**Background**

Farms and contractors seed, fertilise and bait fields that are too wet, steep or small for a tractor. They need a battery-powered agricultural quadcopter that spreads dry granules from a hopper. One or two people bring it in a pickup, fill it, fly it and swap batteries all day.

**Goals**

- Hopper of 20 litres, payload of 10 kg, granules of 0.5 to 6 mm.
- Discharge of at least 400 kg an hour, over a swath that can be set from 3 to 7 m.
- At least 7 minutes of hover at full payload on one battery.
- A view for the pilot from straight ahead to straight down.
- One person readies it for transport, and changes the battery, without tools. The spreading unit comes off for washing with common hand tools.

**Constraints**

- Packed, with propellers fitted, it fits a space 1.5 m long, 0.6 m wide and 0.85 m high.
- Ready to fly but without granules it weighs at most 25 kg, so that two people can lift it.
- Each rotor's mounting carries 147 N of upward thrust.
- Customers' field chargers serve 44.4 V lithium packs.
- Electronics are protected to IP54. Fertiliser dust is abrasive and corrosive, and the machine is rinsed after use.
- A jam in the spreading unit must not affect flight.
- A stop independent of the flight controller must halt rotors and spreading.
- 300 aircraft a year. Building one, without its battery, should cost no more than 6,000 euros.

---

**1. Weight and thrust set the rotors**

I budget 18.4 kg ready to fly, which makes 28.4 kg with payload. Hover then needs 28.4 × 9.81 / 4 = 70 N per rotor. I want nearly twice that for gusts and climbing.

- A 762 mm two-blade propeller gives an estimated 70 N at 2,750 rpm, and 137 N at 3,850 rpm with 4.9 N m. Four give 548 N against 279 N of weight.
- Loaded hover draws an estimated 80 A. With 80% of a 16 Ah pack, 12.8 Ah / 80 A is 9.6 minutes.
- A 508 mm propeller would allow shorter arms. Its hover power rises by 762/508 = 1.5, so the time falls to 6.4 minutes, which is too short.

The motor turns 100 rpm per volt, so it gives 0.0955 N m per ampere. It needs 4.9 / 0.0955 = 51 A; the controller is rated for 80 A. Peak shaft power is 403 rad/s × 4.9 N m = 2.0 kW, and the motor is good for 2.4 kW for seconds. Two 6901 bearings carry the shaft. The lower one takes the thrust on a shoulder, and a wave spring loads the upper one.

**2. The hopper stands through the middle of the frame**

A hopper slung under a closed frame puts its mouth out of reach. Mine passes between a front and a rear body, fills from the top and empties on the centreline. Its shoulders rest on two aluminium box rails, 25 × 50 × 2 mm, that join the bodies.

A single moulded tub would be about 570 × 380 mm with a hole in its middle. Two smaller mouldings in PA6-GF30 need smaller tools, and the cost aim decides for them. It also rules out laid-up carbon shells, with their handwork.

The battery goes behind the hopper, where it lifts straight out. By itself it moves the centre of gravity 4.7 × 236 / 28.4 = 39 mm aft, and a full hopper adds about 10 mm. The rear rotors then hover at about 78 N each. That takes 2.8 N m, over the motor's continuous 2.5 N m, so a stronger motor is needed.

**3. Arms that fold past each other**

Rotor centres are 1,284 mm apart across the aircraft, so fixed arms can't fit a 0.6 m space. The front arms sit 63 mm above the rear ones. Folded, the 40 mm tubes cross, and even two 57 mm lock sleeves would clear each other.

- **Tube:** bought carbon, 40 × 37 mm. Where the stem inside it ends, 147 N × 399 mm on a section modulus of 1,683 mm³ gives 35 MPa.
- **Lock:** a side latch would take the fold's 147 N × 482 mm = 71 N m on one small hook and the hinge pin. I use a threaded sleeve round the whole joint, M48 × 2, whose 30° cone pulls the two faces together. If the sleeve alone carried the moment, it would see about 13 MPa where its thread ends. The price is nine turns per arm.
- **Root:** two M5 bolts and a tail saddle hold it. About the tail, 147 N × 569 mm puts 1.5 kN in the outer bolt.
- **Spars:** 5 × 22 mm aluminium joins each pair of roots above the body's floor.
- **Creep:** the root and frame bolts run in metal sleeves 0.2 to 0.3 mm shorter than the nylon they clamp, so that the nylon is gripped. At the roots, though, squeezing 10.5 mm of it by 0.2 mm takes some 9 kN, and at the frame bolts 14 mm by 0.3 mm takes some 7 kN, while a stainless M5 bolt yields at about 6.4 kN. All these sleeves must be made longer.

**4. Blades that fold but don't flap loose**

Each blade's eye turns on a steel bush between two PTFE washers. The bush is 0.1 mm shorter than the stack, so the blade is held by friction and still swings by hand. The motor pod is a die-cast A380 box that grips the tube, houses the controller and cools it through a finned cover.

**5. A disc throws, a gate meters**

An open chute would drop a strip far narrower than 7 m, and a blower needs a fan and ducts. A vaned disc of 232 mm at 1,100 rpm has a rim speed of 13 m/s. Its speed sets the swath.

- **Disc drive:** 400 kg/h needs 0.111 kg/s × 0.116² m² × 115 rad/s = 0.17 N m. The drive gives 0.9 N m, which leaves the rest for seals and agitator. A 24 V motor turns the disc through 17:63 gears, brass on acetal.
- **Gate:** two windows 21 mm wide pass 6 mm granules 3.5 abreast. If the whole 98 N payload bore on the gate at a friction of 0.5 and a radius of 50 mm, it would take 2.5 N m. The servo's 4:1 gears give 3 N m continuously and 10 N m at peak.
- **Dust:** felt lies above the gate and acetal below it. A lipped seal guards each end of the gear case, and a turning shroud covers the upper one.
- **Removal:** a two-piece V-band hangs the unit on the hopper's spout.

**6. Power that a jam can't reach**

The spreader has its own 300 W converter. The avionics have a separate supply with two fused feeds, one through each rail, and either is enough. A termination receiver cuts the throttle signals and disables the converter without the flight controller.

The camera tilts from 45° up to 135° down. Its 28 g, 10 mm off the axis, needs 0.003 N m; the servo is rated for 0.06 N m.

Arm leads run inside the tubes, with slack there for the fold. Unfused, a chafed one could start a fire, so each arm has a 60 A class T fuse on the distribution board. It carries the leads' 53 A at full thrust and breaks 20 kA. At an estimated 1 mΩ a cell, the full pack drives 50.4 V / 12 mΩ = 4.2 kA into a short. A bead of silicone, not in the model yet, is to hold each fuse in its clips. The rails carry the harness between the bodies. Two sealed plugs, one for power and signals and one for the hopper's level sensor, free the spreader. Both sit on the right side of its case; on the front, the larger one would stand under the camera.

**7. Making 300 a year**

- **Injection moulding:** bodies, spreader cases, leg fittings, sleeves and blades in PA6-GF30; disc and arm clips in PA6; covers in ASA; lid, dome and lamp covers in PC. Walls need draft and rounded inside corners; precise bores are machined afterwards.
- **Rotomoulding:** the HDPE hopper, a closed shape with 3 mm walls. Its mouth and spout are routed open.
- **Die casting:** motor pods, clamp caps and pod covers.
- **Turning and milling:** arm stems, bell caps, hubs, shafts and bushes.
- **Laser cutting:** spars, tray, plates, gaskets and felt; the hopper mounts are also bent.
- **Sawing:** rails, and 18 mm tube for the landing gear, with 2 mm walls in the skids and 1.5 mm elsewhere.
- **Powder printing:** the camera bracket in PA12, which saves a mould.
- **Bought:** motor sets, controllers, battery, avionics, servos, bearings, seals and stainless screws.

**8. Assembly and service**

1. Fit the board, battery socket and rear arm roots into the rear body.
2. Lay in the rails, push on the front body, and screw down the rear spar.
3. Bolt the legs on through bodies and rails; add skids and feet.
4. Fit the electronics tray, then the front roots under their spar.
5. Join arms, sleeves, tubes and finished motors.
6. Fit the camera and close the covers on their gaskets.
7. Lower in the hopper, tighten four thumb screws, and hang the spreader.
8. Fit the handed propellers, and the battery last, so that nobody handles a live rotor.

Lift the battery out before folding or unfolding the arms and before taking the spreader off, so that neither rotors nor disc are live. To pack, unscrew the sleeves and fold the front arms first, then the rear ones, into their clips. For washing, stand the skids on blocks, pull the spreader's two plugs and undo two M4 screws. With its four thumb screws out, the hopper then lifts out too.

**9. Check against the brief**

- **Hopper, 20 L:** met; about 22 L to the brim.
- **Payload, 10 kg:** met on thrust, 548 N against 279 N, but not yet on the rear motors' continuous torque. Dense fertiliser reaches 10 kg before the hopper is full.
- **Granules, discharge and swath:** to be tested.
- **Hover, 7 minutes:** 9.6 minutes estimated; to be tested.
- **View:** met on the line of sight; the tilt covers it, 45° up to 135° down. Straight down, that line passes 45 mm ahead of the spreader's case. The case's edge lies 256 mm below the lens, so it stands 10° behind the line. How much of the picture the case hides is to be tested.
- **Packing and battery change without tools:** met; sleeves, clips and battery latches work by hand.
- **Spreader off with hand tools:** a hex key and a spanner free it, but it must drop 32 mm to leave the spout, and its knob has 9 mm below it. Until the legs are longer, it comes off only with the skids on blocks.
- **Packed size:** met, about 1.27 × 0.52 × 0.75 m with the blades folded outward, against 1.5 × 0.6 × 0.85 m. The longer legs below make it 0.81 m high and 0.56 m wide.
- **Mass, 25 kg:** met at the budgeted 18.4 kg. The pieces may add up to 20.2 kg, which still passes but cuts the thrust ratio to 1.85 and shortens the hover.
- **147 N per rotor:** the tube passes, at 35 MPa against the several hundred that such carbon bears. The lock sleeve's 13 MPa leaves out preload, the thread's notch, fatigue and creep, which have to be worked out before release. The front body is the softer one, and its motors may rise about 8 mm. The whole path is to be tested.
- **44.4 V packs:** met; the battery is a 44.4 V lithium pack.
- **IP54:** missed as drawn. The rear bay's five open 2.5 mm weep holes admit a 1 mm wire, which IP5X forbids, and so does the gap round the two leads in the front body's 6 mm camera grommet. The holes need sintered drain plugs and the grommet needs sealant, and then both need a test. The motors are vented and lie outside the sealed bays. Against dust and rinsing, their 6901 bearings must be specified sealed and stainless.
- **Spreader jam and independent stop:** provided in the wiring; to be tested.
- **Cost:** not costed; parts and labour must be priced against the 6,000 euros. Two small bodies, the rotomoulded hopper, flat laser-cut parts and the landing gear's single tube diameter serve it.

These points stay open:

- The disc's knob clears the ground by only 9 mm, so the aircraft needs level ground. The packed height leaves about 97 mm for longer legs. A disc that strikes rough ground can tip the aircraft, so the legs must raise it 60 mm, which leaves 69 mm under the knob. A landing on two such legs at three times the full weight of 297 N puts 446 N on each. About the brace, 446 N × 71 mm on a section modulus of 296 mm³ gives 107 MPa. If the aircraft also slides on one skid, at a friction of 0.5, two legs take the drag, and 223 N × 378 mm gives 285 MPa at the brackets. The tube yields at about 240 MPa, so the longer legs need thicker walls. Whether the nylon brackets hold the longer legs has to be worked out.
- The disc throws at about the height of the skids, so some granules strike the skids and legs. Longer legs lift it over the skids only, so if the swath then shows gaps, the legs must move out of the throw.
- An arm's fuse that blows in flight stops a rotor, and the aircraft comes down. The speed controllers must therefore be set to draw at most 55 A, and the fuse's rating worked out for a hot bay. Whether the aircraft needs a parachute is to be asked of the buyer.

The model that follows still has the short legs, which hold up its release. Longer ones raise everything above them, so each height in it has to be set anew.

design.py (build123d, millimetres) builds the pieces and their assembly, and ends with product, the parts list, where each made piece names the folder of its shop programs. Part 1 of 5:

FILE: design.py
"""Agricultural quadcopter with a 20 litre hopper and a disc spreader. The nose points to -y, the aircraft's left is +x."""

import functools
import math

from build123d import *


# Arms and rotors
ROOT_X, ROOT_Y, SWEEP, ARM_LENGTH = 180, 191, 25.5, 512  # middle of an arm socket's face; the arm's angle to x; from there to the motor
FRONT_Z, REAR_Z = 466, 403  # the arms lie on two levels, so that they fold past each other
ARM_D, ARM_BORE = 40, 37
PROP_ANGLES = (53, 159, 120, 24)  # front left, front right, rear left, rear right
SHANK_D, SHANK_LENGTH, SHANK_FLAT, SHANK_FLAT_END, STEM_BOLTS = 39.8, 62, 18.5, -6, (-14, -34)
TAIL_D, TAIL_FROM, TAIL_SEAT, ROOT_HOLLOW = 34, -42, -57, 24  # the shank's tail bears down on a saddle against the thrust
STEM_SEAT, STEM_SEAT_D, BOLT_HOLE, LIMITER_D, LIMITER_HOLE, WASHER_T = -29, 16, 5.3, 8, 8.2, 1.2  # bolts through nylon run in metal sleeves, over large washers
STEM_NIP, SEAT_NIP, STEM_SPACER_HOLE = 0.2, 0.3, 7.97  # a sleeve is so much shorter than its nylon, which the bolt therefore clamps; the roots' sleeves are pressed in
COLLAR_D, COLLAR, SPIGOT_D, STEM_BORE, STEM_MOUTH, STEM_HOLLOW = 52, 2, 45.5, 16, 1.5, 30
FOLD_U, FOLD_V, KNUCKLE_R, FOLD_PIN, FOLD_RELIEF, TONGUE = 30, 15, 5, 5, 19, 12  # the fold's pin, along and beside the arm
RING_U, RING_GROOVE_D, RING_SEAT_D = 5.5, 45.1, 48.4  # the O-ring lies in the thread's relief
SLEEVE_FROM, SLEEVE_END, SLEEVE_TRAVEL, SLEEVE_RIBS = 2.6, 68, 64, 30
SLEEVE_BORE, SLEEVE_NECK, SLEEVE_THREAD, SLEEVE_PITCH, THREAD_U, THREAD_END, CONE_U, CONE = 45.8, 40.5, 48, 2, 7, 26, 53, 30
PLUG_D, PLUG_END, TUBE_PIN_U, TUBE_PIN_HOLE, POD_PIN_X = 36.85, 113, 90, 2.98, -72.5  # pins and a set screw clock the tube at both ends
POD_R, POD_TOP, POD_BOTTOM, POD_WALL, NECK_HALF = 44, 10.5, -11.5, 2.5, 22  # heights from the tube's axis
CLAMP_FROM, CLAMP_TO, CLAMP_R, CLAMP_GAP, TUBE_STOP, LUG_Y = 47, 97, 22.3, 1, 50.5, 29.2
CLAMP_BAND, POD_LEAD_Z, POD_LEAD_HOLE = 0.8, -2, 14
CHEEK_Y, CHEEK_END, NECK_FILLET = 24, 94, 3  # the neck's side walls run on along the clamp as cheeks, which carry the rotor and tie in the lugs
POD_STOCK, FIN_H, FIN_R, COVER_RIM_R, SCREW_RECESS = 0.4, 3.5, 33, 36.5, 8  # the motor's seat is cast high and faced
CLAMP_SCREWS, CAP_LUG = [(x, s * 25.5) for x in (-63, -75) for s in (1, -1)], 7.5  # the screws are tightened crosswise to 0.4 N m
POD_SCREW_R, MOTOR_SCREW_R, MOTOR_PILOT, PHASE_Y, PHASE_X, DRAIN = 39, 20, 30, 30.5, (-5.3, 0, 5.3), (4, -34)
LAMP_X, LAMP_LONG, LAMP_WIDE, LAMP_BOTTOM, LAMP_FLANGE = -34, 16, 35, -28, 1.2
BELL_D, BELL_BOTTOM, BELL_TOP, YOKE_TOP, YOKE_BORE, CAP_D, VENTS = 88.6, 11.5, 44, 39, 85.6, 87, 12
STATOR_D, STATOR_Z, STATOR_H, POST_D, POST_TOP, POST_BOTTOM, SLOTS, POLES = 81, 16, 20, 32, 35, 5.5, 36, 42
MOTOR_SHAFT, SHAFT_HEAD, SHAFT_SHORT, BEARING_W, THRUST_T = 12, 16, 0.8, 6, 3  # the shaft ends short of its rings, so that a thick washer clamps the narrowest too
WAVE_BORE, WAVE_D, WAVE_T, WAVES, WAVE_GAP, WAVE_PRESS = 20, 23.8, 0.35, 3, 0.9, 0.04  # a wave spring sets the upper bearing's place and preload
HUB_SCREWS = [(x, y) for x in (10, -10) for y in (12, -12)]
EYE_R, EYE_H, EYE_BORE, EYE_STOCK, BUSH_BORE = 12.5, 6, 10, 0.3, 5.1  # a blade's eye is faced and reamed, and turns on a steel bush
FRICTION_T, EYE_NIP = 1, 0.1  # the bolt clamps the eye flat between two solid PTFE washers, by as much as the bush is short
BUSH_D, BUSH_LONG = EYE_BORE - 0.08, EYE_H + 2 * FRICTION_T - EYE_NIP
HUB_PLATE, HUB_PAD, STRAP, STRAP_CHAMFER, HUB_POST_X, PIVOT_X, HUB_R = 4, 11, 5, 2, 21, 38, 10
HUB_HIGH = HUB_PAD + BUSH_LONG
# along the blade from its pivot: leading and trailing edge across, their heights, thickness
BLADE = [(3, 11, -11, 0, 0, 5.2), (16, 12, -12, 0.5, -0.5, 5.7), (30, 14, -20, 5, -5, 5.4), (48, 18, -33, 8.5, -10, 4.8), (72, 21, -39, 9.5, -10.5, 4.4), (115, 22, -41, 9.3, -8, 4.1),
         (175, 21, -38, 8.4, -5, 3.5), (240, 18, -33, 7.2, -2, 2.8), (295, 13, -26, 6.1, 0.2, 2.2), (326, 8, -19, 5.2, 1.7, 1.8), (343, -2, -13, 4.4, 3.2, 1.5)]
CAMBER = 0.22  # with these chords a rotor lifts 70 N at 2750 rpm, and 137 N at 3850 rpm and 4.9 N m

# Centre frame
WALL, COVER_WALL, DRAFT, RIB_DRAFT = 3, 2, 1, 0.6
CORNER_R, COVER_CORNER_R, ROOT_R, SMALL_ROOT_R = WALL / 2, COVER_WALL / 2, 0.8, 0.5  # a moulding's inside corners: between its walls, and at the roots of ribs and bosses
SOCKET_HALF, SOCKET_HIGH, SOCKET_PAD = 28, 30, 52
FRONT_TOP, REAR_TOP, PAD_Z, BELLY_Z, CHIN_Z, APRON_Z = FRONT_Z + SOCKET_HIGH, REAR_Z + SOCKET_HIGH, REAR_Z - SOCKET_HIGH, 426, 400, 351
BAY_Y, SIDE_X = 84, 131  # the hopper's bay between the two bodies; their side walls
NOSE = [(0, -279), (64, -270), (81, -261)]
PYLON_Y, PYLON_TOP, PYLON_STEPS, PYLON_STEP = -207, 437, (426, 404), 12  # a pylon's front slopes at 45 degrees, and has two steps
SEAL_GAP, SKIRT_HIGH, CANOPY_TOP, DECK_Z, HOOD_TOP, HOOD_FRONT = 1, 7, 530, 510, 547, 127
WING_SCREWS, COVER_BOSS, COVER_HOLE, PILLAR_HOLE = [(136, 205), (139, 146.5)], 7.6, 4.8, 55  # clearance holes to ISO 273 coarse, since cover and body shrink differently
FRONT_SCREWS = [(s * x, -y) for s in (1, -1) for x, y in [*WING_SCREWS, (46, 267), (80, 98)]]  # the pillars stand in the walls or well clear of them
REAR_SCREWS = [(s * x, y) for s in (1, -1) for x, y in [*WING_SCREWS, (80, 96)]]
HOOD_SCREWS = [(70, 150), (-70, 150)]
GATE_POCKET_W, GATE_POCKET_L, GATE_POCKET_DEEP = 18, 5, 0.8  # a pocket in the deck takes the vestige of the hood's gate
RAIL_X, RAIL_W, RAIL_H, RAIL_WALL, RAIL_END = 110.5, 25, 50, 2, 139
RAIL_Z, RAIL_OUT = REAR_TOP - RAIL_H / 2, RAIL_X + RAIL_W / 2
BOLT_X, BOLT_HALF = 115.5, 17.5  # the bolts through rail, body and leg bracket
RAIL_SEAT, SEAT_RIB, STRINGER_X, SLEEVE_D, SLEEVE_PROUD = REAR_TOP - RAIL_H, 3, 95.5, 10, 0.5  # a rail lies on a grid of ribs; sleeves in it carry the bolts' heads down to its lower wall
SPAR_T, SPAR_Z, FRONT_SPAR_Z = 5, REAR_TOP + SLEEVE_PROUD, FRONT_Z + SHANK_FLAT  # a spar joins each pair of arm roots, as the upper chord over the body's floor
SPAR_W, SPAR_Y, FRONT_SPAR_Y, SPAR_TONGUE, SPAR_END = 22, 168, -174, 9, -7
SPAR_BLOCK_W, SPAR_BLOCK_L, SPAR_BLOCK_FLOOR, NUT_POCKET, SPAR_SCREW_V = 28, 35, 3, 13, 8  # a block on each rear root carries the spar
FEED_D, TIE_W, TIE_T, REAR_TIES, FRONT_TIES = 3, 2.5, 1, (80, -80), (80, -80, 0)  # the avionics' two feeds are tied under the spars
CLIP_REACH, CLIP_WIDE, CLIP_SKEW, CLIP_SCREW, RAIL_CLIP_Y, DECK_CLIP_Y, DECK_X = 57, 14, 11.5, 12, -66, 126, 129
CLIP_MOUTH, CLIP_STRUT, CLIP_ROOT = 36, 14, 17  # a strut's end and a jaw's root lie so far short of the arm's axis
GASKET_T, SEAL_T, SEAL_RIM, SEAL_GRIP = 1.5, 2, 4, 0.7  # foam on the rims, and foam collars where rails and socket pass the bays' walls
TRAY_Z, TRAY = 439, 3
TRAY_SCREWS = [(x, y) for x in (78, -78) for y in (-111, -212)]
CONVERTER, SUPPLY, RADIO, RECEIVER, CONTROLLER, TERMINATOR = (0, -120), (54, -223), (52, -176), (0, -224), (0, -174), (-58, -190)
SUPPLY_HIGH, SUPPLY_INLET = 14, 7
UNIT_SCREWS = [(CONVERTER[0] + s * 47, CONVERTER[1]) for s in (1, -1)] + [(RADIO[0], RADIO[1] + s * 29) for s in (1, -1)] + [(RECEIVER[0] + s * 29, RECEIVER[1]) for s in (1, -1)]
LEAD_HOLES = [(-80, -150), (-68, -146)]  # the spreader's signal and power leads leave the belly here
WHIP_HOLES = [(-84, -124), (-72, -128)]
CAMERA_LEAD, TRAY_HOLE, LIDAR, ANTENNA = (0, -188), (-33, -188), (-152, -201.5), (146, 156)
BATTERY_Y, BATTERY_W, BATTERY_L, BATTERY_Z, BATTERY_TOP, BATTERY_CORNER = 236, 199, 100, 382, 528, 14
BATTERY_LEAD_IN, CATCH_Z, CATCH_D, BARB, LEAF_ROOT, LEAF_T, LEAF_ROOM = 5, 496, 14, 3, 430, 4, 5  # a barb goes 1.7 into its hole in the deck, and a finger draws it back 3.1
BOARD_Y, BOARD_Z, BOARD_W, BOARD_L, BOARD_T = 132, 384, 130, 70, 2
BATTERY_PADS, BATTERY_PAD_HOLE, FEED_PLUG, SIGNAL_PLUG, SUPPLY_PLUG = (8, 18), 5.6, (-14, -24), (14, -24), (29, -26)
BOARD_SCREWS = [(x, y) for x in (60, -60) for y in (30, -30)]
ARM_FUSES = [(x, BOARD_Y - 4) for x in (25, -25, 8.5, -8.5)]
ARM_PLUGS = [(s * 44, BOARD_Y + y) for y in (16, -16) for s in (1, -1)]  # front left, front right, rear left, rear right
SOCKET_SCREWS = [(18, 194), (-18, 194)]
SOCKET_HALF_W, WEEP_HOLES = 14, [(30, 100), (30, 132), (30, 174), (118, 160), (-118, 160)]

# Landing gear
TRACK, LEG_Y, SPLAY, GEAR_D, GEAR_WALL, FITTING_D = 241, 114, 21, 18, 1.5, 23
FOOT_D, FOOT_LONG, FOOT_END, SKID_LENGTH, SKID_SHIFT, SKID_WALL = 32, 58, 8, 568, -5, 2
SKID_Z, BRACE_Z, FLANGE = FOOT_D / 2, 142, 4
LEG_FROM, LEG_TO, BRACE_FROM = 11, 370, 15  # the tubes' ends, from where their axes meet
TEE_HALF, SKID_BRANCH, BRACE_BRANCH, EAR_X, EAR_R, EAR_HALF, SLIT, TEE_SLIT = 16, 44, 40, 14, 4.5, 5, 1.5, 17
BRACKET_FROM, BRACKET_EARS, BRACKET_RIB, BRACKET_RIB_Y, TEE_CORE = 314, (326, 343), 26, 6.5, 14
BRACE_AT = (BRACE_Z - SKID_Z) / math.cos(math.radians(SPLAY))
BRACE_X = TRACK - BRACE_AT * math.sin(math.radians(SPLAY))

# Hopper: height, half width, front, rear, corner radius
HOPPER = [(142, 66, -66, 66, 58), (160, 78, -75, 75, 30), (411, 78, -75, 75, 30), (REAR_TOP, 97, -72, 76, 27), (REAR_TOP + 0.2, 108, -72, 76, 26), (489, 108, -70, 104, 26), (512, 147, -70, 115.5, 26),
          (651, 147, -70, 181, 26), (680, 145, -69, 178, 27), (695, 133.5, -63.5, 163.5, 28.5), (730, 133.5, -63.5, 163.5, 28.5)]
HOPPER_WALL, HOPPER_HOLE, SPOUT_R, SPOUT_Z, PANELS, PANEL_W, PANEL_H = 3, 4.5, 63, 116, (643, 551), 208, 56
SPOUT_STOCK, BEAD_R, BEAD_H, FLANK = 0.8, 67.1, 8.5, 20  # the spout is moulded oversize and routed to fit the spreader, up to a bead that the spreader hangs on
MOUTH_Y, RIM_W, RIM_L, RIM_R, RIM_Z, RIM_TOP, RIM_LEDGE = 50, 277, 237, 33.5, 696, 732.5, 722.5
RIM_SCREW_X, RIM_SCREW_Z, RIM_SEAT = 97, 706, 4  # the screws' seats stand so far off the hopper, which touches the rim at four pads only
LID_W, LID_L, LID_R, LID_Z, LID_TOP = 283, 243, 36.5, 731, 753
HINGE_X, HINGE_Y, HINGE_Z, HINGE_R, HINGE_RIBS, LATCH_W = 55, -80, 727.3, 4.5, (-16.5, -5.5, 5.5, 16.5), 30
LATCH_KNEE, LATCH_FLARE, LATCH_SLIT = RIM_LEDGE - 5, 10, 2.4  # the latch's end stands out for a finger
MOUNT_Y, MOUNT_LONG, MOUNT_TOP, MOUNT_LIP, MOUNT_T, MOUNT_SCREW_Z = -3, 88, 486, 27, 2, 458
MOUNT_FOOT_SCREWS, MOUNT_WALL_SCREWS, MOUNT_FOOT_X, MOUNT_SLOT, RIVET_NUT_D, RIVET_NUT_HEAD = (-30, 30), (-34, 34), 118.5, 2.2, 6, 1
MOUNT_X = HOPPER[4][1] + RIVET_NUT_HEAD

# Spreader
DECK_UNDER, DECK_TOP, NECK_TOP, SPLIT_Z, BASE_Z, HOUSING_R, FOOT_R = 112, 115, 126.5, 65, 50, 80, 92
DECK_CHAMFER, BUTTRESS_KNEE, BUTTRESS_SLOPE = 6, 99, 30
BOX_HALF, BOX_FRONT, BOX_TOP, NECK_ANGLE, NECK_SCREW_R, NECK_SCREW_Z = 27, -176, 120, -66, 75, 127
SOCKET_Y, PLUG_Z, SOCKET_HOLE = -119, 104, 16.2  # the spreader's socket is on the case's side, clear of the camera's view
BOX_FOOT, BOX_SCREWS, BUTTRESSES = 34, [(30, -140), (-30, -140)], (-63, -18, 54, 126, 198, 243)
BASE_RIM, DOWEL_ANGLES = SPLIT_Z - SEAL_GAP, (6, 174)
HOUSING_SCREW_R, HOUSING_SCREW_ANGLES, SKIRT_R, SKIRT_EDGE_Z, SKIRT_BORE, SKIRT_T = 86.5, (-42, 18, 90, 162, 222), 126, 43, 78, 2.4
WINDOW_IN, WINDOW_OUT, WINDOW_ANGLE, GATE_TRAVEL, GATE_Z, GATE_T, GATE_HUB = 39, 60, 54, 60, 107.8, 3, 28
CHUTE_ANGLE, FLOOR_R, FLOOR_T, FLOOR_PEGS, FELT_T, FELT_WIDE = WINDOW_ANGLE + 4, 64.5, 2, [(22, 50), (-22, 50)], 1.5, 4.5
FLOOR_Z = GATE_Z - 0.05 - FLOOR_T
GATE_MODULE, GATE_TEETH, GATE_PINION_TEETH = 2, 68, 17
MODULE, WHEEL_TEETH, PINION_TEETH, WHEEL_Z, WHEEL_T, WHEEL_PIN_Z = 1, 63, 17, 57, 6, 68
SERVO_Y, DRIVE_Y = -GATE_MODULE * (GATE_TEETH + GATE_PINION_TEETH) / 2, -MODULE * (WHEEL_TEETH + PINION_TEETH) / 2
SERVO_Z, MOTOR_PLATE_Z, MOTOR_HOLES, MOTOR_HOLE_D = 94.9, 66, 12.5, 3.4
SERVO_SCREWS = [(x, SERVO_Y + y) for x in (5, -5) for y in (14.65, -34.85)]
PLATE_SCREWS = [(s * x, y) for x, y in ((31, -42), (22, -61)) for s in (1, -1)]
ESC_X, ESC_Y, ESC_T, ESC_LONG, ESC_HIGH = 17, -108, 9, 32, 22  # the disc's speed controller
DRIVER_Y, DRIVER_Z, DRIVER_W, DRIVER_L, DRIVER_SCREWS = -146.5, 72, 45, 40, [(18, 15), (-18, -15)]
DRIVER_T, DRIVER_PLUGS = 1.6, [(1, -14), (16, 1), (-10, 16), (-17.5, 0.5), (-18.5, 14)]  # inlet, controller's supply, servo, sensor, controller's signal
LOWER_BEARING, UPPER_BEARING, LOWER_SEAL, SEAL_Z, SHAFT_BOTTOM, SHAFT_TOP, DISC_PIN_Z, AGITATOR_Z = 47, 104, 38, 113, 9.5, 148, 34.5, 141
SHAFT_SEAL_D, SHAFT_SEAL_OD, SHAFT_SEAL_W, SHROUD_R, SHROUD_HUB_R, SHROUD_BORE, SHROUD_GAP = 8, 22, 7, 16.5, 7, 8.1, 1  # a seal at each end of the case, and a shroud over the upper one
DISC_R, DISC_Z, DISC_RISE, DISC_T, VANE_TOP, VANES = 116, 20, 3, 2.5, 36, 6
KNOB_D, KNOB_H = 30, 11  # flat, so that it clears the ground by more than the skids give in a landing
SENSOR_SOCKET_HOLE, DOWEL_SLIP, DOWEL_PRESS, DOWEL_DEEP = 8.1, 3.05, 2.97, 8
NECK_R, NECK_FLANGE_R, NECK_FLANGE, BAND_WALL, BAND_GAP, BAND_EAR, BAND_EAR_R = 65.2, 66.7, 3, 2.6, 3, 4, 5.5  # two half bands draw the neck's flange and the spout's bead together
SPOUT_KEY_W, SPOUT_KEY_H = 20, 4  # a key on the deck enters a notch in the spout
SENSOR_SOCKET_Y, SENSOR_SOCKET_Z, SENSOR_Z, SENSOR_EARS = -140, 100, 185, 19

# Camera
CAMERA_Y, CAMERA_Z, CAMERA_R, DAMPER_Y, CAMERA_PLATE_Z, BRACKET_TOP = -221, 335, 12, -220, 394, 381
DAMPERS = [(x, DAMPER_Y + y) for x in (19, -19) for y in (16, -16)]
CAMERA_SCREWS = [(31, DAMPER_Y), (-31, DAMPER_Y)]
DOME_W, DOME_L, DOME_R, DOME_Z, DOME_WALL, DOME_SCREW_X, YOKE_Z, COLUMN_Y = 66, 38, 13, 316, 1.5, 37, 358, -236
TILT_SERVO_X, TILT_SERVO_SCREWS, CHEEK_X, YOKE_HOLES = -14, (19.2, -8.6), 26, (2, -20)
SLACK_X, SLACK_Z = -22, 374  # a loop of the camera's lead lies under the bracket's top plate, and pays out as the camera tilts

ON_BASE = (Align.CENTER, Align.CENTER, Align.MIN)


def tan(degrees):
    return math.tan(math.radians(degrees))


def polar(r, degrees):
    return r * math.cos(math.radians(degrees)), r * math.sin(math.radians(degrees))


def along_arm(u, v):
    """A point of the front left socket in plan: u out along the arm, v toward the side that it folds to."""
    return ROOT_X + polar(u, -SWEEP)[0] + polar(v, 90 - SWEEP)[0], -ROOT_Y + polar(u, -SWEEP)[1] + polar(v, 90 - SWEEP)[1]


def both_sides(half):
    """A whole outline from its +x half."""
    return [*half, *[(-x, y) for x, y in half[::-1] if x]]


def rectangle(x0, x1, y0, y1):
    return [(x0, y0), (x1, y0), (x1, y1), (x0, y1)]


def shrunk(outline, by):
    """An anticlockwise outline with each side moved in."""
    sides = []
    for (ax, ay), (bx, by_), d in zip(outline, outline[1:] + outline[:1], by if isinstance(by, list) else [by] * len(outline)):
        length = math.hypot(bx - ax, by_ - ay)
        nx, ny = (ay - by_) / length, (bx - ax) / length
        sides.append((nx, ny, nx * ax + ny * ay + d))
    return [((c * e - b * f) / (a * e - b * d), (a * f - c * d) / (a * e - b * d)) for (a, b, c), (d, e, f) in zip(sides[-1:] + sides[:-1], sides)]


def drafted(outline, z0, z1, lean=DRAFT, wall=0.0, past=1.0):
    """An extrusion from z0 to z1 whose sides lean in, each by its own angle. With wall: the room inside it, open at z0."""
    leans, way = lean if isinstance(lean, list) else [lean] * len(outline), math.copysign(1, z1 - z0)
    rings = [[(*p, z0 + way * deep) for p in shrunk(outline, [deep * tan(a) + wall * math.hypot(1, tan(a)) for a in leans])] for deep in (-past * bool(wall), abs(z1 - z0) - wall)]
    sides = [[rings[0][k - 1], rings[0][k], rings[1][k], rings[1][k - 1]] for k in range(len(outline))]
    return Solid(Shell([Face(Wire.make_polygon(points)) for points in rings + sides])).fix()


def boss(x, y, z0, z1, d, lean=RIB_DRAFT):
    """A drafted pin from its root at z0 to z1, where it is d across."""
    return Solid.make_cone(d / 2 + abs(z1 - z0) * tan(lean), d / 2, abs(z1 - z0), Plane((x, y, z0), z_dir=(0, 0, z1 - z0)))


def cored(x, y, z0, z1, d):
    """A moulded hole from its mouth at z0 to z1, d across at half depth."""
    return boss(x, y, z0, z1, d - abs(z1 - z0) * tan(RIB_DRAFT))


def rod(a, b, d):
    return Solid.make_cylinder(d / 2, (Vector(b) - Vector(a)).length, Plane(a, z_dir=Vector(b) - Vector(a)))


def bore(x, y, z0, z1, d):
    return rod((x, y, z0), (x, y, z1), d)


def block(x0, x1, y0, y1, z0, z1):
    return Solid.make_box(x1 - x0, y1 - y0, z1 - z0, Plane((x0, y0, z0)))


def rib(a, b, z0, z1, t):
    """A drafted rib from a to b in plan, t thick at its root z0."""
    nx, ny = polar(t / 2, math.degrees(math.atan2(b[1] - a[1], b[0] - a[0])) + 90)
    return drafted([(a[0] - nx, a[1] - ny), (b[0] - nx, b[1] - ny), (b[0] + nx, b[1] + ny), (a[0] + nx, a[1] + ny)], z0, z1, RIB_DRAFT)


def corners(shape, way):
    """The edges at which a shape's faces meet in an inside (1) or an outside (-1) corner."""
    normals = {}
    for face in shape.faces():
        for edge in face.edges():
            normals.setdefault(edge, []).append(face.normal_at(edge @ 0.5))
    return ShapeList(edge for edge, n in normals.items() if len(n) == 2 and way * n[1].cross(n[0]).dot(edge % 0.5) > 0.3)


def eased(room, r, mouth):
    """The room in a moulding with its corners rounded, all but those of its open top (1) or bottom (-1)."""
    return [solid.fillet(r, corners(solid, -1) - solid.edges().group_by(Axis.Z)[-1 if mouth > 0 else 0]) if r else solid for solid in room.solids()]


def roots(part, way, low=-math.inf, high=math.inf):
    """The corners that the last feature has made with a piece (1) or with the room in it (-1), between two heights."""
    new = set(part.edges(Select.NEW))
    return [edge for edge in corners(part.part, way) if edge in new and low < edge.center().Z < high]


def turned(profile, axis=Axis.Z, degrees=360):
    """A profile of (radius, place along the axis), revolved."""
    return Solid.revolve(Face(Wire.make_polygon([(r, 0, h) if axis == Axis.Z else (h, r, 0) for r, h in profile])), degrees, axis)


def slab(plane, outline, near, far):
    return Solid.extrude(plane.offset(near) * Face(Wire.make_polygon(outline)), plane.z_dir * (far - near))


def rounded(w, l, r, z, y=0.0):
    with BuildSketch() as outline:
        RectangleRounded(w, l, r)
    return Pos(0, y, z) * outline.face().outer_wire()


def tapered(w, l, r, z0, z1, y=0.0, lean=DRAFT):
    """A rounded rectangle at z0, drafted toward z1."""
    less = abs(z1 - z0) * tan(lean)
    return Solid.make_loft([rounded(w, l, r, z0, y), rounded(w - 2 * less, l - 2 * less, r - less, z1, y)], True)


def sector(r0, r1, degrees, z0, z1, grow=0.0):
    """A window between two radii about +x; it is wider all round by grow at z1."""
    def outline(more, z):
        a, b = r0 - more, r1 + more
        turn = [degrees / 2 + math.degrees(more / r) for r in (a, b)]
        at = lambda r, t: (*polar(r, t), z)
        return Wire([Edge.make_line(at(a, -turn[0]), at(b, -turn[1])), Edge.make_three_point_arc(at(b, -turn[1]), at(b, 0), at(b, turn[1])),
                     Edge.make_line(at(b, turn[1]), at(a, turn[0])), Edge.make_three_point_arc(at(a, turn[0]), at(a, 0), at(a, -turn[0]))])
    return Solid.make_loft([outline(0, z0), outline(grow, z1)], True)


def serration(d, teeth, turn=0):
    """The outline of a servo's spline."""
    return [polar(d / 2 - 0.3 * (k % 2), turn + 180 * k / teeth) for k in range(2 * teeth)]


def gear_face(module, teeth, backlash):
    """Involute teeth of 20 degrees, one of them on +x."""
    pitch = module * teeth / 2
    base, tip, root = pitch * math.cos(math.radians(20)), pitch + module, pitch - 1.25 * module
    involute = lambda r: math.tan(math.acos(min(base / r, 1))) - math.acos(min(base / r, 1))
    half = lambda r: math.degrees((math.pi * module - backlash) / 4 / pitch + involute(pitch) - involute(r))
    low, edges = max(base, root), []
    for k in range(teeth):
        at = lambda r, side, tooth=k: (*polar(r, 360 * tooth / teeth + side * half(r)), 0)
        flanks = [[Edge.make_three_point_arc(at(low, s), at((low + tip) / 2, s), at(tip, s)), *([Edge.make_line(at(root, s), at(low, s))] if low > root else [])] for s in (-1, 1)]
        edges += [*flanks[0], Edge.make_line(at(tip, -1), at(tip, 1)), *flanks[1], Edge.make_line(at(root, 1), at(root, -1, k + 1))]
    return Face(Wire(edges))


def spot(place, *point):
    return [round(v, 3) for v in (place * Pos(*point)).position]


def heading(place, *way):
    return [round(v, 5) for v in (place * Pos(*way)).position - place.position]


# The four arms: front left, front right, rear left, rear right. x runs out along the arm.
ARMS = [Location((sx * ROOT_X, sy * ROOT_Y, z), (0, 0, sy * SWEEP if sx > 0 else 180 - sy * SWEEP)) for sy, z in ((-1, FRONT_Z), (1, REAR_Z)) for sx in (1, -1)]
STEMS = [arm * Rot(turn, 0, 0) for arm, turn in zip(ARMS, (0, 180, 180, 0))]  # each folds toward its +y
MOTORS = [arm * Pos(ARM_LENGTH, 0, 0) for arm in ARMS]
ROTORS = [Location(motor.position, (0, 0, angle)) for motor, angle in zip(MOTORS, PROP_ANGLES)]
SOCKET_FRONT, SOCKET_REAR = along_arm(-1, -SOCKET_HALF), along_arm(-1, SOCKET_HALF)
WING = [SOCKET_FRONT, SOCKET_REAR, (SIDE_X, SOCKET_REAR[1] + (SOCKET_REAR[0] - SIDE_X) * tan(SWEEP)), (SIDE_X, -BAY_Y)]
FRONT_SHOULDERS, FRONT_RIM = both_sides(WING), both_sides([*NOSE, (121, SOCKET_FRONT[1]), *WING])
REAR_SHOULDERS = both_sides([(x, -y) for x, y in WING[::-1]])
BATTERY = both_sides([(BATTERY_W / 2, BATTERY_Y - BATTERY_L / 2), (BATTERY_W / 2, BATTERY_Y + BATTERY_L / 2 - BATTERY_CORNER), (BATTERY_W / 2 - BATTERY_CORNER, BATTERY_Y + BATTERY_L / 2)])
FRAME_BOLTS = [(sx * BOLT_X, sy * LEG_Y + d) for sy in (-1, 1) for sx in (1, -1) for d in (BOLT_HALF, -BOLT_HALF)]
RAIL_WINDOWS = [(s * RAIL_X - RAIL_W / 2 - 0.3, s * RAIL_X + RAIL_W / 2 + 0.3) for s in (1, -1)]
APRON_WINDOW = [(-39, 375), (-28, 402), (-50, 402)]


# ---------------------------------------------------------------- centre frame

@functools.cache
def front_hull(wall=0.0, r=0.0):
    """The front body's outside or, with wall, the room in it, whose corners have the radius r."""
    knee = SIDE_X - 10 * wall
    low = FRONT_Z - SOCKET_HIGH + wall - (SIDE_X - knee) * tan(DRAFT)
    with BuildPart() as shoulders:
        add(drafted(FRONT_SHOULDERS, FRONT_TOP, low - wall, DRAFT, wall))
        for s in (1, -1):  # the wings rise outward
            add(slab(Plane.XZ, [(s * knee, low), (s * (knee + 100), low + 100 * tan(DRAFT)), (s * (knee + 100), low - 5), (s * knee, low - 5)], 0, 300), mode=Mode.SUBTRACT)
        add(drafted(FRONT_RIM, FRONT_TOP, 483, DRAFT, wall))  # brow
        with BuildPart() as side:
            add(drafted([NOSE[1], NOSE[2], (76, -236), (52, -246)], FRONT_TOP, BELLY_Z + 3, DRAFT, wall))  # pillar between nose and cheek
            lean = (FRONT_TOP - PYLON_TOP) * tan(DRAFT)
            add(drafted(rectangle(92.5, SIDE_X - lean, PYLON_Y, -BAY_Y - lean), PYLON_TOP, PAD_Z, [45, DRAFT, DRAFT, DRAFT], wall, 3))  # pylon
            add([drafted(rectangle(96, 126.5, PYLON_Y - 10, PYLON_Y + PYLON_TOP - z + PYLON_STEP), z - 2 * PYLON_STEP, z, DRAFT, -wall) for z in PYLON_STEPS], mode=Mode.SUBTRACT)
            mirror(about=Plane.YZ)
        add(side.part)
    with BuildPart() as hull:
        add(eased(shoulders.part, r, 1))
        add(eased(drafted(both_sides([(0, -276), (61, -267), (76, -258), (115, -213), (115, -BAY_Y)]), FRONT_TOP, BELLY_Z, [12, 7, 2, 1, DRAFT, 1, 2, 7, 12], wall), r, 1))  # belly
        add(eased(drafted(both_sides([(0, -261), (58, -252.5), (74, -238), (74, -168)]), BELLY_Z + 2, CHIN_Z, [15, 24, 28, 20, 28, 24, 15], wall, 4), r, 1))  # chin
    return hull.part


def saddles(arms):
    """What an arm's root lies in: two ribs, each with a boss for a bolt, and a deep one under its tail."""
    with BuildPart() as part:
        for u in STEM_BOLTS:
            add(rib((u, -SOCKET_HALF - 6), (u, SOCKET_HALF + 6), -SOCKET_HIGH + 1, -4, 3.4))
        add(rib((TAIL_SEAT, -SOCKET_HALF - 6), (TAIL_SEAT, SOCKET_HALF + 6), -90, -4, 4.6))
        add([rod((TAIL_FROM, 0, 0), (0, 0, 0), ARM_D), rod((-SHANK_LENGTH, 0, 0), (TAIL_FROM, 0, 0), TAIL_D + 0.1)], mode=Mode.SUBTRACT)
        for u in STEM_BOLTS:
            add(boss(u, 0, -SOCKET_HIGH + 1.5, -SHANK_FLAT, 14.5))
    return [arm * solid for arm in arms for solid in part.solids()]


def socket_pads(arms):
    """What the roots' collars bear on."""
    return [arm * turned([(0, -2.5), (SOCKET_PAD / 2 + 1.5, -2.5), (SOCKET_PAD / 2, 0), (0, 0)], Axis.X) for arm in arms]


def stem_bolt_holes(arms):
    """The roots' bolts go right through the floor, from spot faces under it."""
    hole = turned([(0, -SOCKET_HIGH - 1), (STEM_SEAT_D / 2, -SOCKET_HIGH - 1), (STEM_SEAT_D / 2, STEM_SEAT), (STEM_SPACER_HOLE / 2, STEM_SEAT), (STEM_SPACER_HOLE / 2, -SHANK_FLAT), (0, -SHANK_FLAT)])
    return [arm * Pos(u, 0, 0) * hole for arm in arms for u in STEM_BOLTS]


def stem_bolt_cores(arms):
    return [arm * cored(u, 0, 1 - SHANK_FLAT, WALL - SOCKET_HIGH, LIMITER_D - 1) for arm in arms for u in STEM_BOLTS]


def rail_seats(way):
    """The grids that the rails lie on, in the front (-1) or the rear body (1): ribs across, which end in the walls, ribs along, and the bolts' bosses."""
    across = [rib((s * STRINGER_X, way * LEG_Y + d), (s * (SIDE_X - 2), way * LEG_Y + d), PAD_Z + 1, RAIL_SEAT, SEAT_RIB) for s in (1, -1) for d in (BOLT_HALF, 0, -BOLT_HALF)]
    along = [rib((s * x, way * (BAY_Y + 2)), (s * x, way * end), PAD_Z + 1, RAIL_SEAT, SEAT_RIB) for s in (1, -1) for x, end in ((BOLT_X, LEG_Y + BOLT_HALF + 3), (RAIL_X - 10, RAIL_END - 1))]
    return across + along + [boss(s * BOLT_X, way * LEG_Y + d, PAD_Z + 1, RAIL_SEAT, 13) for s in (1, -1) for d in (BOLT_HALF, -BOLT_HALF)]


def socket_bores(arms):
    return [arm * rod((-6, 0, 0), (1, 0, 0), ARM_D) for arm in arms]


def side_ribs(pockets, outline):
    """The ribbed block on a body's side over a leg; pockets and outline are in y and z."""
    on_side = Plane((0, 0, 0), x_dir=(0, 1, 0), z_dir=(1, 0, 0))
    with BuildPart() as part:
        add(on_side * drafted(outline, SIDE_X - 3.5, SIDE_X + 6))
        for pocket in pockets:
            core = drafted(pocket, SIDE_X + 6, SIDE_X - 4)
            add(on_side * core.fillet(ROOT_R, core.edges().group_by(Axis.Z)[1]), mode=Mode.SUBTRACT)
        mirror(about=Plane.YZ)
    return part.part


def pocket_floors(part):
    """The edges round the floors of the pockets between the ribs that were added last."""
    creases = set(roots(part, 1))
    return [edge for face in part.faces() if creases.issuperset(face.edges()) for edge in face.edges()]


def grid_pockets(y0):
    return [rectangle(y0 + 2 + 9.3 * i, y0 + 9.3 * (i + 1), z0, z1) for i in range(3) for z0, z1 in ((PAD_Z + 10, PAD_Z + 25), (PAD_Z + 27, PAD_Z + 42), (PAD_Z + 44, PAD_Z + 56))] + [rectangle(y0 + 2, y0 + 27.9, PAD_Z + 3, PAD_Z + 8)]


def cover_pillars(points, top):
    """Pillars for a cover's screws, and their cored holes, which take heat-set inserts."""
    holes = [Pos(x, y, top) * turned([(0, 1), (2.5, 1), (2.5, -6), (2.06, -deep), (0, -deep)]) for x, y in points for deep in [9 if y < -250 else PILLAR_HOLE]]
    return [boss(x, y, top - 70, top, 8.6, 0.55) for x, y in points], holes


def front_moulding():
    pillars, insert_holes = cover_pillars(FRONT_SCREWS, FRONT_TOP)
    floor, top = BELLY_Z + WALL, FRONT_Z - SOCKET_HIGH
    with BuildPart() as room:
        add(front_hull(WALL, CORNER_R))
        add(saddles(ARMS[:2]), mode=Mode.SUBTRACT)
        fillet(roots(room, -1, low=top), ROOT_R)
        add(pillars, mode=Mode.SUBTRACT)
        fillet(roots(room, -1, high=FRONT_Z + 10), ROOT_R)
        add([boss(x, y, floor - 1, TRAY_Z, 6.5) for x, y in TRAY_SCREWS] + [boss(x, y, CHIN_Z, CHIN_Z + 9, 6.5) for x, y in CAMERA_SCREWS], mode=Mode.SUBTRACT)
        fillet(roots(room, -1), ROOT_R)
        floor_ribs = (((-78, -111), (78, -111)), ((-50, -111), (50, -162)), ((50, -111), (-50, -162)), ((-88, -162), (88, -162)))
        add([rib(a, b, floor - 1, floor + 6, 2) for a, b in floor_ribs], mode=Mode.SUBTRACT)
        fillet(roots(room, -1, high=floor + 1), ROOT_R)
        add(rail_seats(-1), mode=Mode.SUBTRACT)
        fillet(roots(room, -1), SMALL_ROOT_R)
    with BuildPart() as part:
        add(front_hull())
        creases = corners(part.part, 1)
        fillet([e for e in creases if e.center().Z < BELLY_Z + 1 and e.center().Y > -248], CORNER_R)  # chin and pylons under the belly
        creases = corners(part.part, 1)
        fillet([e for e in creases if e.center().Z > top + 1 or (e.center().Z > BELLY_Z + 1 and e.center().Y < PYLON_Y - 5)], CORNER_R)  # brow, pillars and the wings' roots
        add(drafted(rectangle(-94, 94, -BAY_Y - 5.4, -BAY_Y - 1.6), BELLY_Z + 1, APRON_Z, [0.5, 6, 0.5, 6]))  # apron that guides the hopper
        add([drafted(rectangle(x - 1.6, x + 1.6, -BAY_Y - 28, -BAY_Y - 3), BELLY_Z + 1, APRON_Z, [8, 0.5, 0.5, 0.5]) for x in (-62, -16, 23, 36, 50, 72)])
        fillet([e for e in corners(part.part, 1) if abs(e.center().X) < 90 and -BAY_Y - 30 < e.center().Y < -BAY_Y - 4], CORNER_R)
        add(socket_pads(ARMS[:2]))
        gusset = [[(-126, PAD_Z + 3), (-126, PAD_Z + 45), (-145.5, PAD_Z + 6.5), (-142, PAD_Z + 3)], [(-147.3, PAD_Z + 8.3), (-126, PAD_Z + 50.5), (-126, top - 1), (-132.7, top - 1), (-155.3, PAD_Z + 16.3)],
                  [(-157.1, PAD_Z + 18.1), (-135.4, top - 1), (-149.8, top - 1), (-166, PAD_Z + 27)], [(-167.8, PAD_Z + 28.8), (-152.5, top - 1), (-199, top - 1), (-199, top - 3)]]
        add(side_ribs(grid_pockets(-124) + gusset, [(-143, PAD_Z + 0.2), (-94, PAD_Z + 0.2), (-94, top - 5), (-124, top - 5), (-124, top + 1), (-206.5, top + 1)]))
        fillet(pocket_floors(part), SMALL_ROOT_R)
        add([boss(x, y, CHIN_Z + 1, CAMERA_PLATE_Z + 2, 6.5) for x, y in CAMERA_SCREWS])
        add(room.part, mode=Mode.SUBTRACT)
        add(insert_holes + stem_bolt_cores(ARMS[:2]), mode=Mode.SUBTRACT)
        add([block(x0, x1, -BAY_Y - 7, -BAY_Y + 1, REAR_TOP - RAIL_H, REAR_TOP + 0.3) for x0, x1 in RAIL_WINDOWS], mode=Mode.SUBTRACT)
        add(slab(Plane.XZ, APRON_WINDOW, BAY_Y, BAY_Y + 7), mode=Mode.SUBTRACT)
        add([bore(x, y, PAD_Z - 1, REAR_TOP - RAIL_H + 1, LIMITER_HOLE) for x, y in FRAME_BOLTS[:4]], mode=Mode.SUBTRACT)
        add([cored(x, y, BELLY_Z - 1, FRONT_TOP - PILLAR_HOLE - 2.5, 4.6) for x, y in FRONT_SCREWS if y > -100], mode=Mode.SUBTRACT)
        add([cored(x, y, FRONT_TOP - 30, FRONT_TOP - 11, 4) for x, y in FRONT_SCREWS if y < -250], mode=Mode.SUBTRACT)  # the nose's pillars are cored from under the brow
        add([cored(x, y, TRAY_Z + 1, TRAY_Z - 10, 2.3) for x, y in TRAY_SCREWS], mode=Mode.SUBTRACT)
        add([cored(x, y, CAMERA_PLATE_Z, CHIN_Z + 6.5, 2.3) for x, y in CAMERA_SCREWS], mode=Mode.SUBTRACT)
        add([bore(x, y, BELLY_Z - 1, floor + 1, d) for (x, y), d in zip(LEAD_HOLES + WHIP_HOLES, (4.2, 9, 2.2, 2.2))] + [bore(*CAMERA_LEAD, CHIN_Z - 1, CHIN_Z + 5, 9)], mode=Mode.SUBTRACT)
    return part.part


def make_front_body():
    with BuildPart() as part:
        add(front_moulding())
        add([*socket_bores(ARMS[:2]), *stem_bolt_holes(ARMS[:2]), bore(*LIDAR, FRONT_Z - SOCKET_HIGH, FRONT_Z - SOCKET_HIGH + 5, 4)], mode=Mode.SUBTRACT)
    return part.part


def nose_notch(wall):
    return drafted([(-29, -300), (29, -300), (26, -255), (-26, -255)], CANOPY_TOP + 3, 511, 8, -wall)


@functools.cache
def canopy_hull(wall=0.0):
    low = FRONT_TOP + SEAL_GAP
    with BuildPart() as hump:
        add(drafted(both_sides([(0, -277), (63, -268), (79, -259), (118, -213), (118, -BAY_Y - 2)]), low + 4, CANOPY_TOP, [36, 36, 36, 30, 12, 30, 36, 36, 36], wall, 0))
        add(nose_notch(wall), mode=Mode.SUBTRACT)
        add([boss(x, y, CANOPY_TOP + 1, low + SKIRT_HIGH - wall - 0.5, 9 + 2 * wall, 3) for x, y in FRONT_SCREWS if abs(x) < 100], mode=Mode.SUBTRACT)
        add(drafted(FRONT_RIM, low, low + SKIRT_HIGH, 3, wall))
    return hump.part


def make_canopy():
    low = FRONT_TOP + SEAL_GAP
    with BuildPart() as part:
        add(canopy_hull())
        fillet(corners(part.part, 1).filter_by(GeomType.LINE), COVER_CORNER_R)
        add(drafted(rectangle(-1.1, 1.1, -266, -254), 510, CANOPY_TOP - 1, [25, 1, 1, 1]))  # a rib in the nose's notch
        add(eased(canopy_hull(COVER_WALL), COVER_CORNER_R, -1), mode=Mode.SUBTRACT)
        add([boss(x, y, low + SKIRT_HIGH - 1, FRONT_TOP, COVER_BOSS) for x, y in FRONT_SCREWS])
        add([bore(x, y, FRONT_TOP - 1, low + SKIRT_HIGH + 1, COVER_HOLE) for x, y in FRONT_SCREWS], mode=Mode.SUBTRACT)
    return part.part


@functools.cache
def rear_hull(wall=0.0):
    with BuildPart() as hull:
        add(drafted(REAR_SHOULDERS, REAR_TOP, PAD_Z, DRAFT, wall))
        if wall:  # a bulkhead keeps the battery's well, which is open to the rain, from the electrics
            add(drafted(shrunk(BATTERY, -2.2 - wall * 5 / 6), REAR_TOP + 2, PAD_Z, -0.5), mode=Mode.SUBTRACT)
            add(drafted(shrunk(BATTERY, -2.2), REAR_TOP + 1, PAD_Z + wall, 0.5))
        else:
            add(drafted(shrunk(BATTERY, -5.2), REAR_TOP, PAD_Z, 0.5))
    return hull.part


def rail_notches():
    return [drafted(rectangle(x0 - 0.4, x1 + 0.4, BAY_Y - 5, BAY_Y + 6), REAR_TOP + 1, REAR_TOP - RAIL_H, 0.5) for x0, x1 in RAIL_WINDOWS]

def rear_moulding():
    pillars, insert_holes = cover_pillars(REAR_SCREWS, REAR_TOP)
    floor, front = PAD_Z + WALL, BATTERY_Y - BATTERY_L / 2
    with BuildPart() as room:
        add(eased(rear_hull(WALL), CORNER_R, 1))
        stringers = [rib((x, BAY_Y + 1), (x, front - 3), floor - 1, floor + 20, 2.8) for x in (STRINGER_X, -STRINGER_X)]  # they take the rails' bolts to the end walls
        floor_ribs = [rib((-STRINGER_X, y), (STRINGER_X, y), floor - 1, floor + 4, 2) for y in (BOARD_Y - 16, BOARD_Y + 16)]
        battery_ribs = [rib((x, front - 3), (x, front + BATTERY_L + 3), floor - 1, BATTERY_Z, 2.2) for x in (-75, -40, 40, 75)]  # the battery stands on these
        bosses = [boss(x, BOARD_Y + y, floor - 1, BOARD_Z, 6.5) for x, y in BOARD_SCREWS] + [boss(x, y, floor - 1, BATTERY_Z + 1, 6.5) for x, y in SOCKET_SCREWS]
        for feature in (stringers, floor_ribs, battery_ribs + bosses, saddles(ARMS[2:]), pillars, rail_seats(1)):
            add(feature, mode=Mode.SUBTRACT)
            fillet(roots(room, -1, high=REAR_TOP - 1), ROOT_R)
    with BuildPart() as part:
        add(rear_hull())
        fillet(corners(part.part, 1), CORNER_R)
        add(socket_pads(ARMS[2:]))
        add(side_ribs(grid_pockets(94) + [[(124, PAD_Z + 33), (130.5, PAD_Z + 56), (124, PAD_Z + 56)]], [(94, PAD_Z + 0.2), (124, PAD_Z + 0.2), (124, PAD_Z + 24), (133.5, REAR_TOP - 1.8), (94, REAR_TOP - 1.8)]))
        fillet(pocket_floors(part), SMALL_ROOT_R)
        add(room.part, mode=Mode.SUBTRACT)
        add(insert_holes + stem_bolt_cores(ARMS[2:]), mode=Mode.SUBTRACT)
        add(rail_notches(), mode=Mode.SUBTRACT)
        add(drafted(rectangle(-SOCKET_HALF_W - 0.7, SOCKET_HALF_W + 0.7, front - 9, front + 1), REAR_TOP + 1, BATTERY_Z + 1, 0.5), mode=Mode.SUBTRACT)  # for the battery socket
        add([bore(x, y, PAD_Z - 1, REAR_TOP - RAIL_H + 1, LIMITER_HOLE) for x, y in FRAME_BOLTS[4:]], mode=Mode.SUBTRACT)
        add([cored(x, BOARD_Y + y, BOARD_Z + 1, PAD_Z + 2, 2.3) for x, y in BOARD_SCREWS] + [cored(x, y, BATTERY_Z + 2, PAD_Z + 2, 2.3) for x, y in SOCKET_SCREWS], mode=Mode.SUBTRACT)
        add([bore(s * ANTENNA[0], ANTENNA[1], PAD_Z - 1, floor + 1, 6.5) for s in (1, -1)], mode=Mode.SUBTRACT)
        add([bore(x, BATTERY_Y + 35, PAD_Z - 1, floor + 1, 8) for x in (-58, 0, 58)] + [bore(x, y, PAD_Z - 1, floor + 1, 2.5) for x, y in WEEP_HOLES], mode=Mode.SUBTRACT)  # drains
    return part.part


def make_rear_body():
    with BuildPart() as part:
        add(rear_moulding())
        add(socket_bores(ARMS[2:]) + stem_bolt_holes(ARMS[2:]), mode=Mode.SUBTRACT)
    return part.part


@functools.cache
def deck_hull(wall=0.0):
    low = REAR_TOP + SEAL_GAP
    with BuildPart() as hull:
        add(drafted(rectangle(-DECK_X, DECK_X, BAY_Y + 1, 214), low, DECK_Z, [27, DRAFT, DRAFT, DRAFT], wall, 0))
        add([boss(x, y, DECK_Z, low + SKIRT_HIGH - wall - 0.5, 9 + 2 * wall, 3) for x, y in REAR_SCREWS if abs(x) < 100], mode=Mode.SUBTRACT)
        add(drafted(REAR_SHOULDERS, low, low + SKIRT_HIGH, 3, wall))
        if wall:
            add(drafted(shrunk(BATTERY, -1.4 - wall), DECK_Z, low - 2, 0.5), mode=Mode.SUBTRACT)
        else:
            add(drafted(shrunk(BATTERY, -4.4), low, DECK_Z, 0.5))
    return hull.part


def deck_moulding():
    low = REAR_TOP + SEAL_GAP
    with BuildPart() as part:
        add(deck_hull())
        fillet(corners(part.part, 1).filter_by(GeomType.LINE), COVER_CORNER_R)
        add(eased(deck_hull(COVER_WALL), COVER_CORNER_R, -1), mode=Mode.SUBTRACT)
        add(eased(drafted(shrunk(BATTERY, -1.4), DECK_Z + 1, low - 2, 0.5), COVER_CORNER_R, 1), mode=Mode.SUBTRACT)  # the battery's well
        add(drafted(shrunk(BATTERY, -3.4), DECK_Z + 1.5, DECK_Z - 2.5, 30), mode=Mode.SUBTRACT)  # its lead-in
        add(drafted(rectangle(-GATE_POCKET_W / 2, GATE_POCKET_W / 2, HOOD_FRONT - 1.5, HOOD_FRONT - 1.5 + GATE_POCKET_L), DECK_Z, DECK_Z - GATE_POCKET_DEEP, 20), mode=Mode.SUBTRACT)
        add([boss(x, y, low + SKIRT_HIGH - 1, REAR_TOP, COVER_BOSS) for x, y in REAR_SCREWS])
        add([bore(x, y, REAR_TOP - 1, low + SKIRT_HIGH + 1, COVER_HOLE) for x, y in REAR_SCREWS] + [bore(x, y, DECK_Z - 3, DECK_Z + 1, 3.2) for x, y in HOOD_SCREWS], mode=Mode.SUBTRACT)
    return part.part


def make_rear_deck():
    with BuildPart() as part:
        add(deck_moulding())
        add([clip * rod((-4, y, 0), (1, y, 0), 3.4) for clip in CLIPS[2:] for y in (CLIP_SCREW, -CLIP_SCREW)], mode=Mode.SUBTRACT)
        add(rod((-BATTERY_W, BATTERY_Y, CATCH_Z), (BATTERY_W, BATTERY_Y, CATCH_Z), CATCH_D), mode=Mode.SUBTRACT)  # the battery's latches catch here
    return part.part


@functools.cache
def hood_hull(wall=0.0):
    with BuildPart() as hull:
        add(drafted(rectangle(-124, 124, HOOD_FRONT, 213), DECK_Z, HOOD_TOP, [27, 4, 59, 4], wall))
        add(drafted(rectangle(-102, 102, BATTERY_Y - BATTERY_L / 2 - 4, 260), HOOD_TOP, DECK_Z - 2, DRAFT, -wall), mode=Mode.SUBTRACT)  # leads the battery in
    return hull.part


def make_battery_hood():
    with BuildPart() as part:
        add(hood_hull())
        fillet(corners(part.part, 1), COVER_CORNER_R)
        add(eased(hood_hull(COVER_WALL), COVER_CORNER_R, -1), mode=Mode.SUBTRACT)
        add([boss(x, y, HOOD_TOP - 1.5, DECK_Z, 5.4) for x, y in HOOD_SCREWS])
        add([cored(x, y, DECK_Z - 1, DECK_Z + 12, 2.3) for x, y in HOOD_SCREWS], mode=Mode.SUBTRACT)
    return part.part


def rim_gasket(outer, inner, screws):
    with BuildPart() as part:
        with BuildSketch():
            for outline in outer:
                Polygon(*outline, align=None)
            for outline in inner:
                Polygon(*outline, align=None, mode=Mode.SUBTRACT)
            with Locations(*screws):
                Circle(COVER_BOSS / 2 + 0.3, mode=Mode.SUBTRACT)
        extrude(amount=GASKET_T)
    return part.part


def make_front_gasket():
    return rim_gasket([shrunk(FRONT_RIM, 0.2)], [shrunk(FRONT_RIM, 3.4)], FRONT_SCREWS)


def make_rear_gasket():
    well = shrunk(BATTERY, -5.4)
    dry = shrunk(REAR_SHOULDERS, 3.4)
    notch = [(well[0][0], dry[3][1]), well[0], well[-1], (well[-1][0], dry[3][1])]
    return rim_gasket([shrunk(REAR_SHOULDERS, 0.2), shrunk(BATTERY, -4.6)], [dry[:4] + notch + dry[4:], shrunk(BATTERY, -2.2)], REAR_SCREWS)


def make_rail_seal():
    with BuildPart() as part:
        with BuildSketch():
            RectangleRounded(RAIL_W + 2 * SEAL_RIM, RAIL_H + 2 * SEAL_RIM, 2)
            RectangleRounded(RAIL_W - 2 * SEAL_GRIP, RAIL_H - 2 * SEAL_GRIP, 0.5, mode=Mode.SUBTRACT)
        extrude(amount=SEAL_T)
    return part.part


def make_socket_seal():
    """A U round the battery socket; y = 0 is its top, where the rim's gasket closes it."""
    deep = REAR_TOP - BATTERY_Z - 1
    with BuildPart() as part:
        with BuildSketch():
            Rectangle(2 * (SOCKET_HALF_W + SEAL_RIM + 1), deep + SEAL_RIM, align=(Align.CENTER, Align.MAX))
            Rectangle(2 * (SOCKET_HALF_W - SEAL_GRIP), deep - SEAL_GRIP, align=(Align.CENTER, Align.MAX), mode=Mode.SUBTRACT)
        extrude(amount=SEAL_T)
    return part.part


def rail_holes(side):
    """Where a rail is drilled: point, direction, diameter, depth."""
    top = RAIL_H / 2
    return ([((side * (BOLT_X - RAIL_X), s * LEG_Y + d, way * top), (0, 0, -way), size, RAIL_WALL) for way, size in ((1, SLEEVE_D + 0.03), (-1, BOLT_HOLE)) for s in (1, -1) for d in (BOLT_HALF, -BOLT_HALF)]
            + [((side * (MOUNT_FOOT_X - RAIL_X), MOUNT_Y + y, top), (0, 0, -1), 2.8, RAIL_WALL) for y in MOUNT_FOOT_SCREWS]
            + [((side * RAIL_W / 2, RAIL_CLIP_Y + y, REAR_Z - RAIL_Z), (-side, 0, 0), 2.8, RAIL_WALL) for y in (CLIP_SCREW, -CLIP_SCREW)])


def rail(side):
    with BuildPart() as part:
        with BuildSketch(Plane.XZ):
            RectangleRounded(RAIL_W, RAIL_H, 1)
            Rectangle(RAIL_W - 2 * RAIL_WALL, RAIL_H - 2 * RAIL_WALL, mode=Mode.SUBTRACT)
        extrude(amount=RAIL_END, both=True)
        add([rod(at, Vector(at) + Vector(way) * deep, d) for at, way, d, deep in rail_holes(side)], mode=Mode.SUBTRACT)
    return part.part


def make_left_rail():
    return rail(1)


def make_right_rail():
    return rail(-1)


SPAR_BLOCK_U, SPAR_BLOCK_H = sum(STEM_BOLTS) / 2, SPAR_Z - REAR_Z - SHANK_FLAT
FRONT_STEM_BOLTS, REAR_STEM_BOLTS = ([tuple(spot(arm, u, 0, 0)[:2]) for arm in arms for u in STEM_BOLTS] for arms in (ARMS[:2], ARMS[2:]))
SPAR_SCREWS = [tuple(spot(arm, SPAR_BLOCK_U, v, 0)[:2]) for arm in ARMS[2:] for v in (SPAR_SCREW_V, -SPAR_SCREW_V)]


def make_front_spar():
    """Lies on the flats of both front roots, and takes their roll moments across."""
    with BuildPart() as part:
        with BuildSketch():
            Polygon(*both_sides([(135, FRONT_SPAR_Y - SPAR_W / 2), *[along_arm(SPAR_END, s * SPAR_W / 2) for s in (-1, 1)], (150, FRONT_SPAR_Y + SPAR_W / 2)]), align=None)
            fillet(vertices(), 6)
            with Locations(*FRONT_STEM_BOLTS):
                Circle(BOLT_HOLE / 2, mode=Mode.SUBTRACT)
        extrude(amount=SPAR_T)
    return part.part


def make_rear_spar():
    """Joins both rear roots across the battery socket's notch; its tongues tie them to the rails."""
    ahead, behind, inner, outer, tip = SPAR_Y - SPAR_W / 2, SPAR_Y + SPAR_W / 2, BOLT_X - SPAR_TONGUE, BOLT_X + SPAR_TONGUE, LEG_Y - BOLT_HALF - SPAR_TONGUE + 1
    wing = [(x, -y) for x, y in (along_arm(u, v) for u, v in ((-52, 15), (SPAR_END, 18), (SPAR_END, -17), (-45, -17)))]
    with BuildPart() as part:
        with BuildSketch():
            Polygon(*both_sides([(inner - 12, ahead), (inner, ahead - 12), (inner, tip), (outer, tip), (outer, 143), *wing, (inner + 4, behind)]), align=None)
            fillet(vertices(), 6)
            with Locations(*REAR_STEM_BOLTS):  # room for the bolts' ends
                Circle(3.5, mode=Mode.SUBTRACT)
        extrude(amount=SPAR_T)
        with Locations(*[(x, y, SPAR_T) for x, y in SPAR_SCREWS + FRAME_BOLTS[4:]]):
            CounterSinkHole(BOLT_HOLE / 2, 5.6, counter_sink_angle=90)
    return part.part


def make_spar_block():
    """A rear root's nuts clamp it to the root's flat; x runs out along the arm."""
    with BuildPart() as part:
        Box(SPAR_BLOCK_L, SPAR_BLOCK_W, SPAR_BLOCK_H, align=ON_BASE)
        with Locations(*[(u - SPAR_BLOCK_U, 0, SPAR_BLOCK_H) for u in STEM_BOLTS]):
            CounterBoreHole(BOLT_HOLE / 2, NUT_POCKET / 2, SPAR_BLOCK_H - SPAR_BLOCK_FLOOR)
        with Locations((0, SPAR_SCREW_V, SPAR_BLOCK_H), (0, -SPAR_SCREW_V, SPAR_BLOCK_H)):
            Hole(2.5)
    return part.part


CLIPS = [Location((s * RAIL_OUT, RAIL_CLIP_Y, REAR_Z), (0, 0, 90 - 90 * s)) for s in (1, -1)]
DECK_CLIP_Z = FRONT_Z - CLIP_REACH * tan(DRAFT)
CLIPS += [Location((s * (DECK_X - (DECK_CLIP_Z - REAR_TOP - SEAL_GAP) * tan(DRAFT)), DECK_CLIP_Y, DECK_CLIP_Z), (0, 0, 90 - 90 * s)) * Rot(0, -DRAFT, 0) for s in (1, -1)]
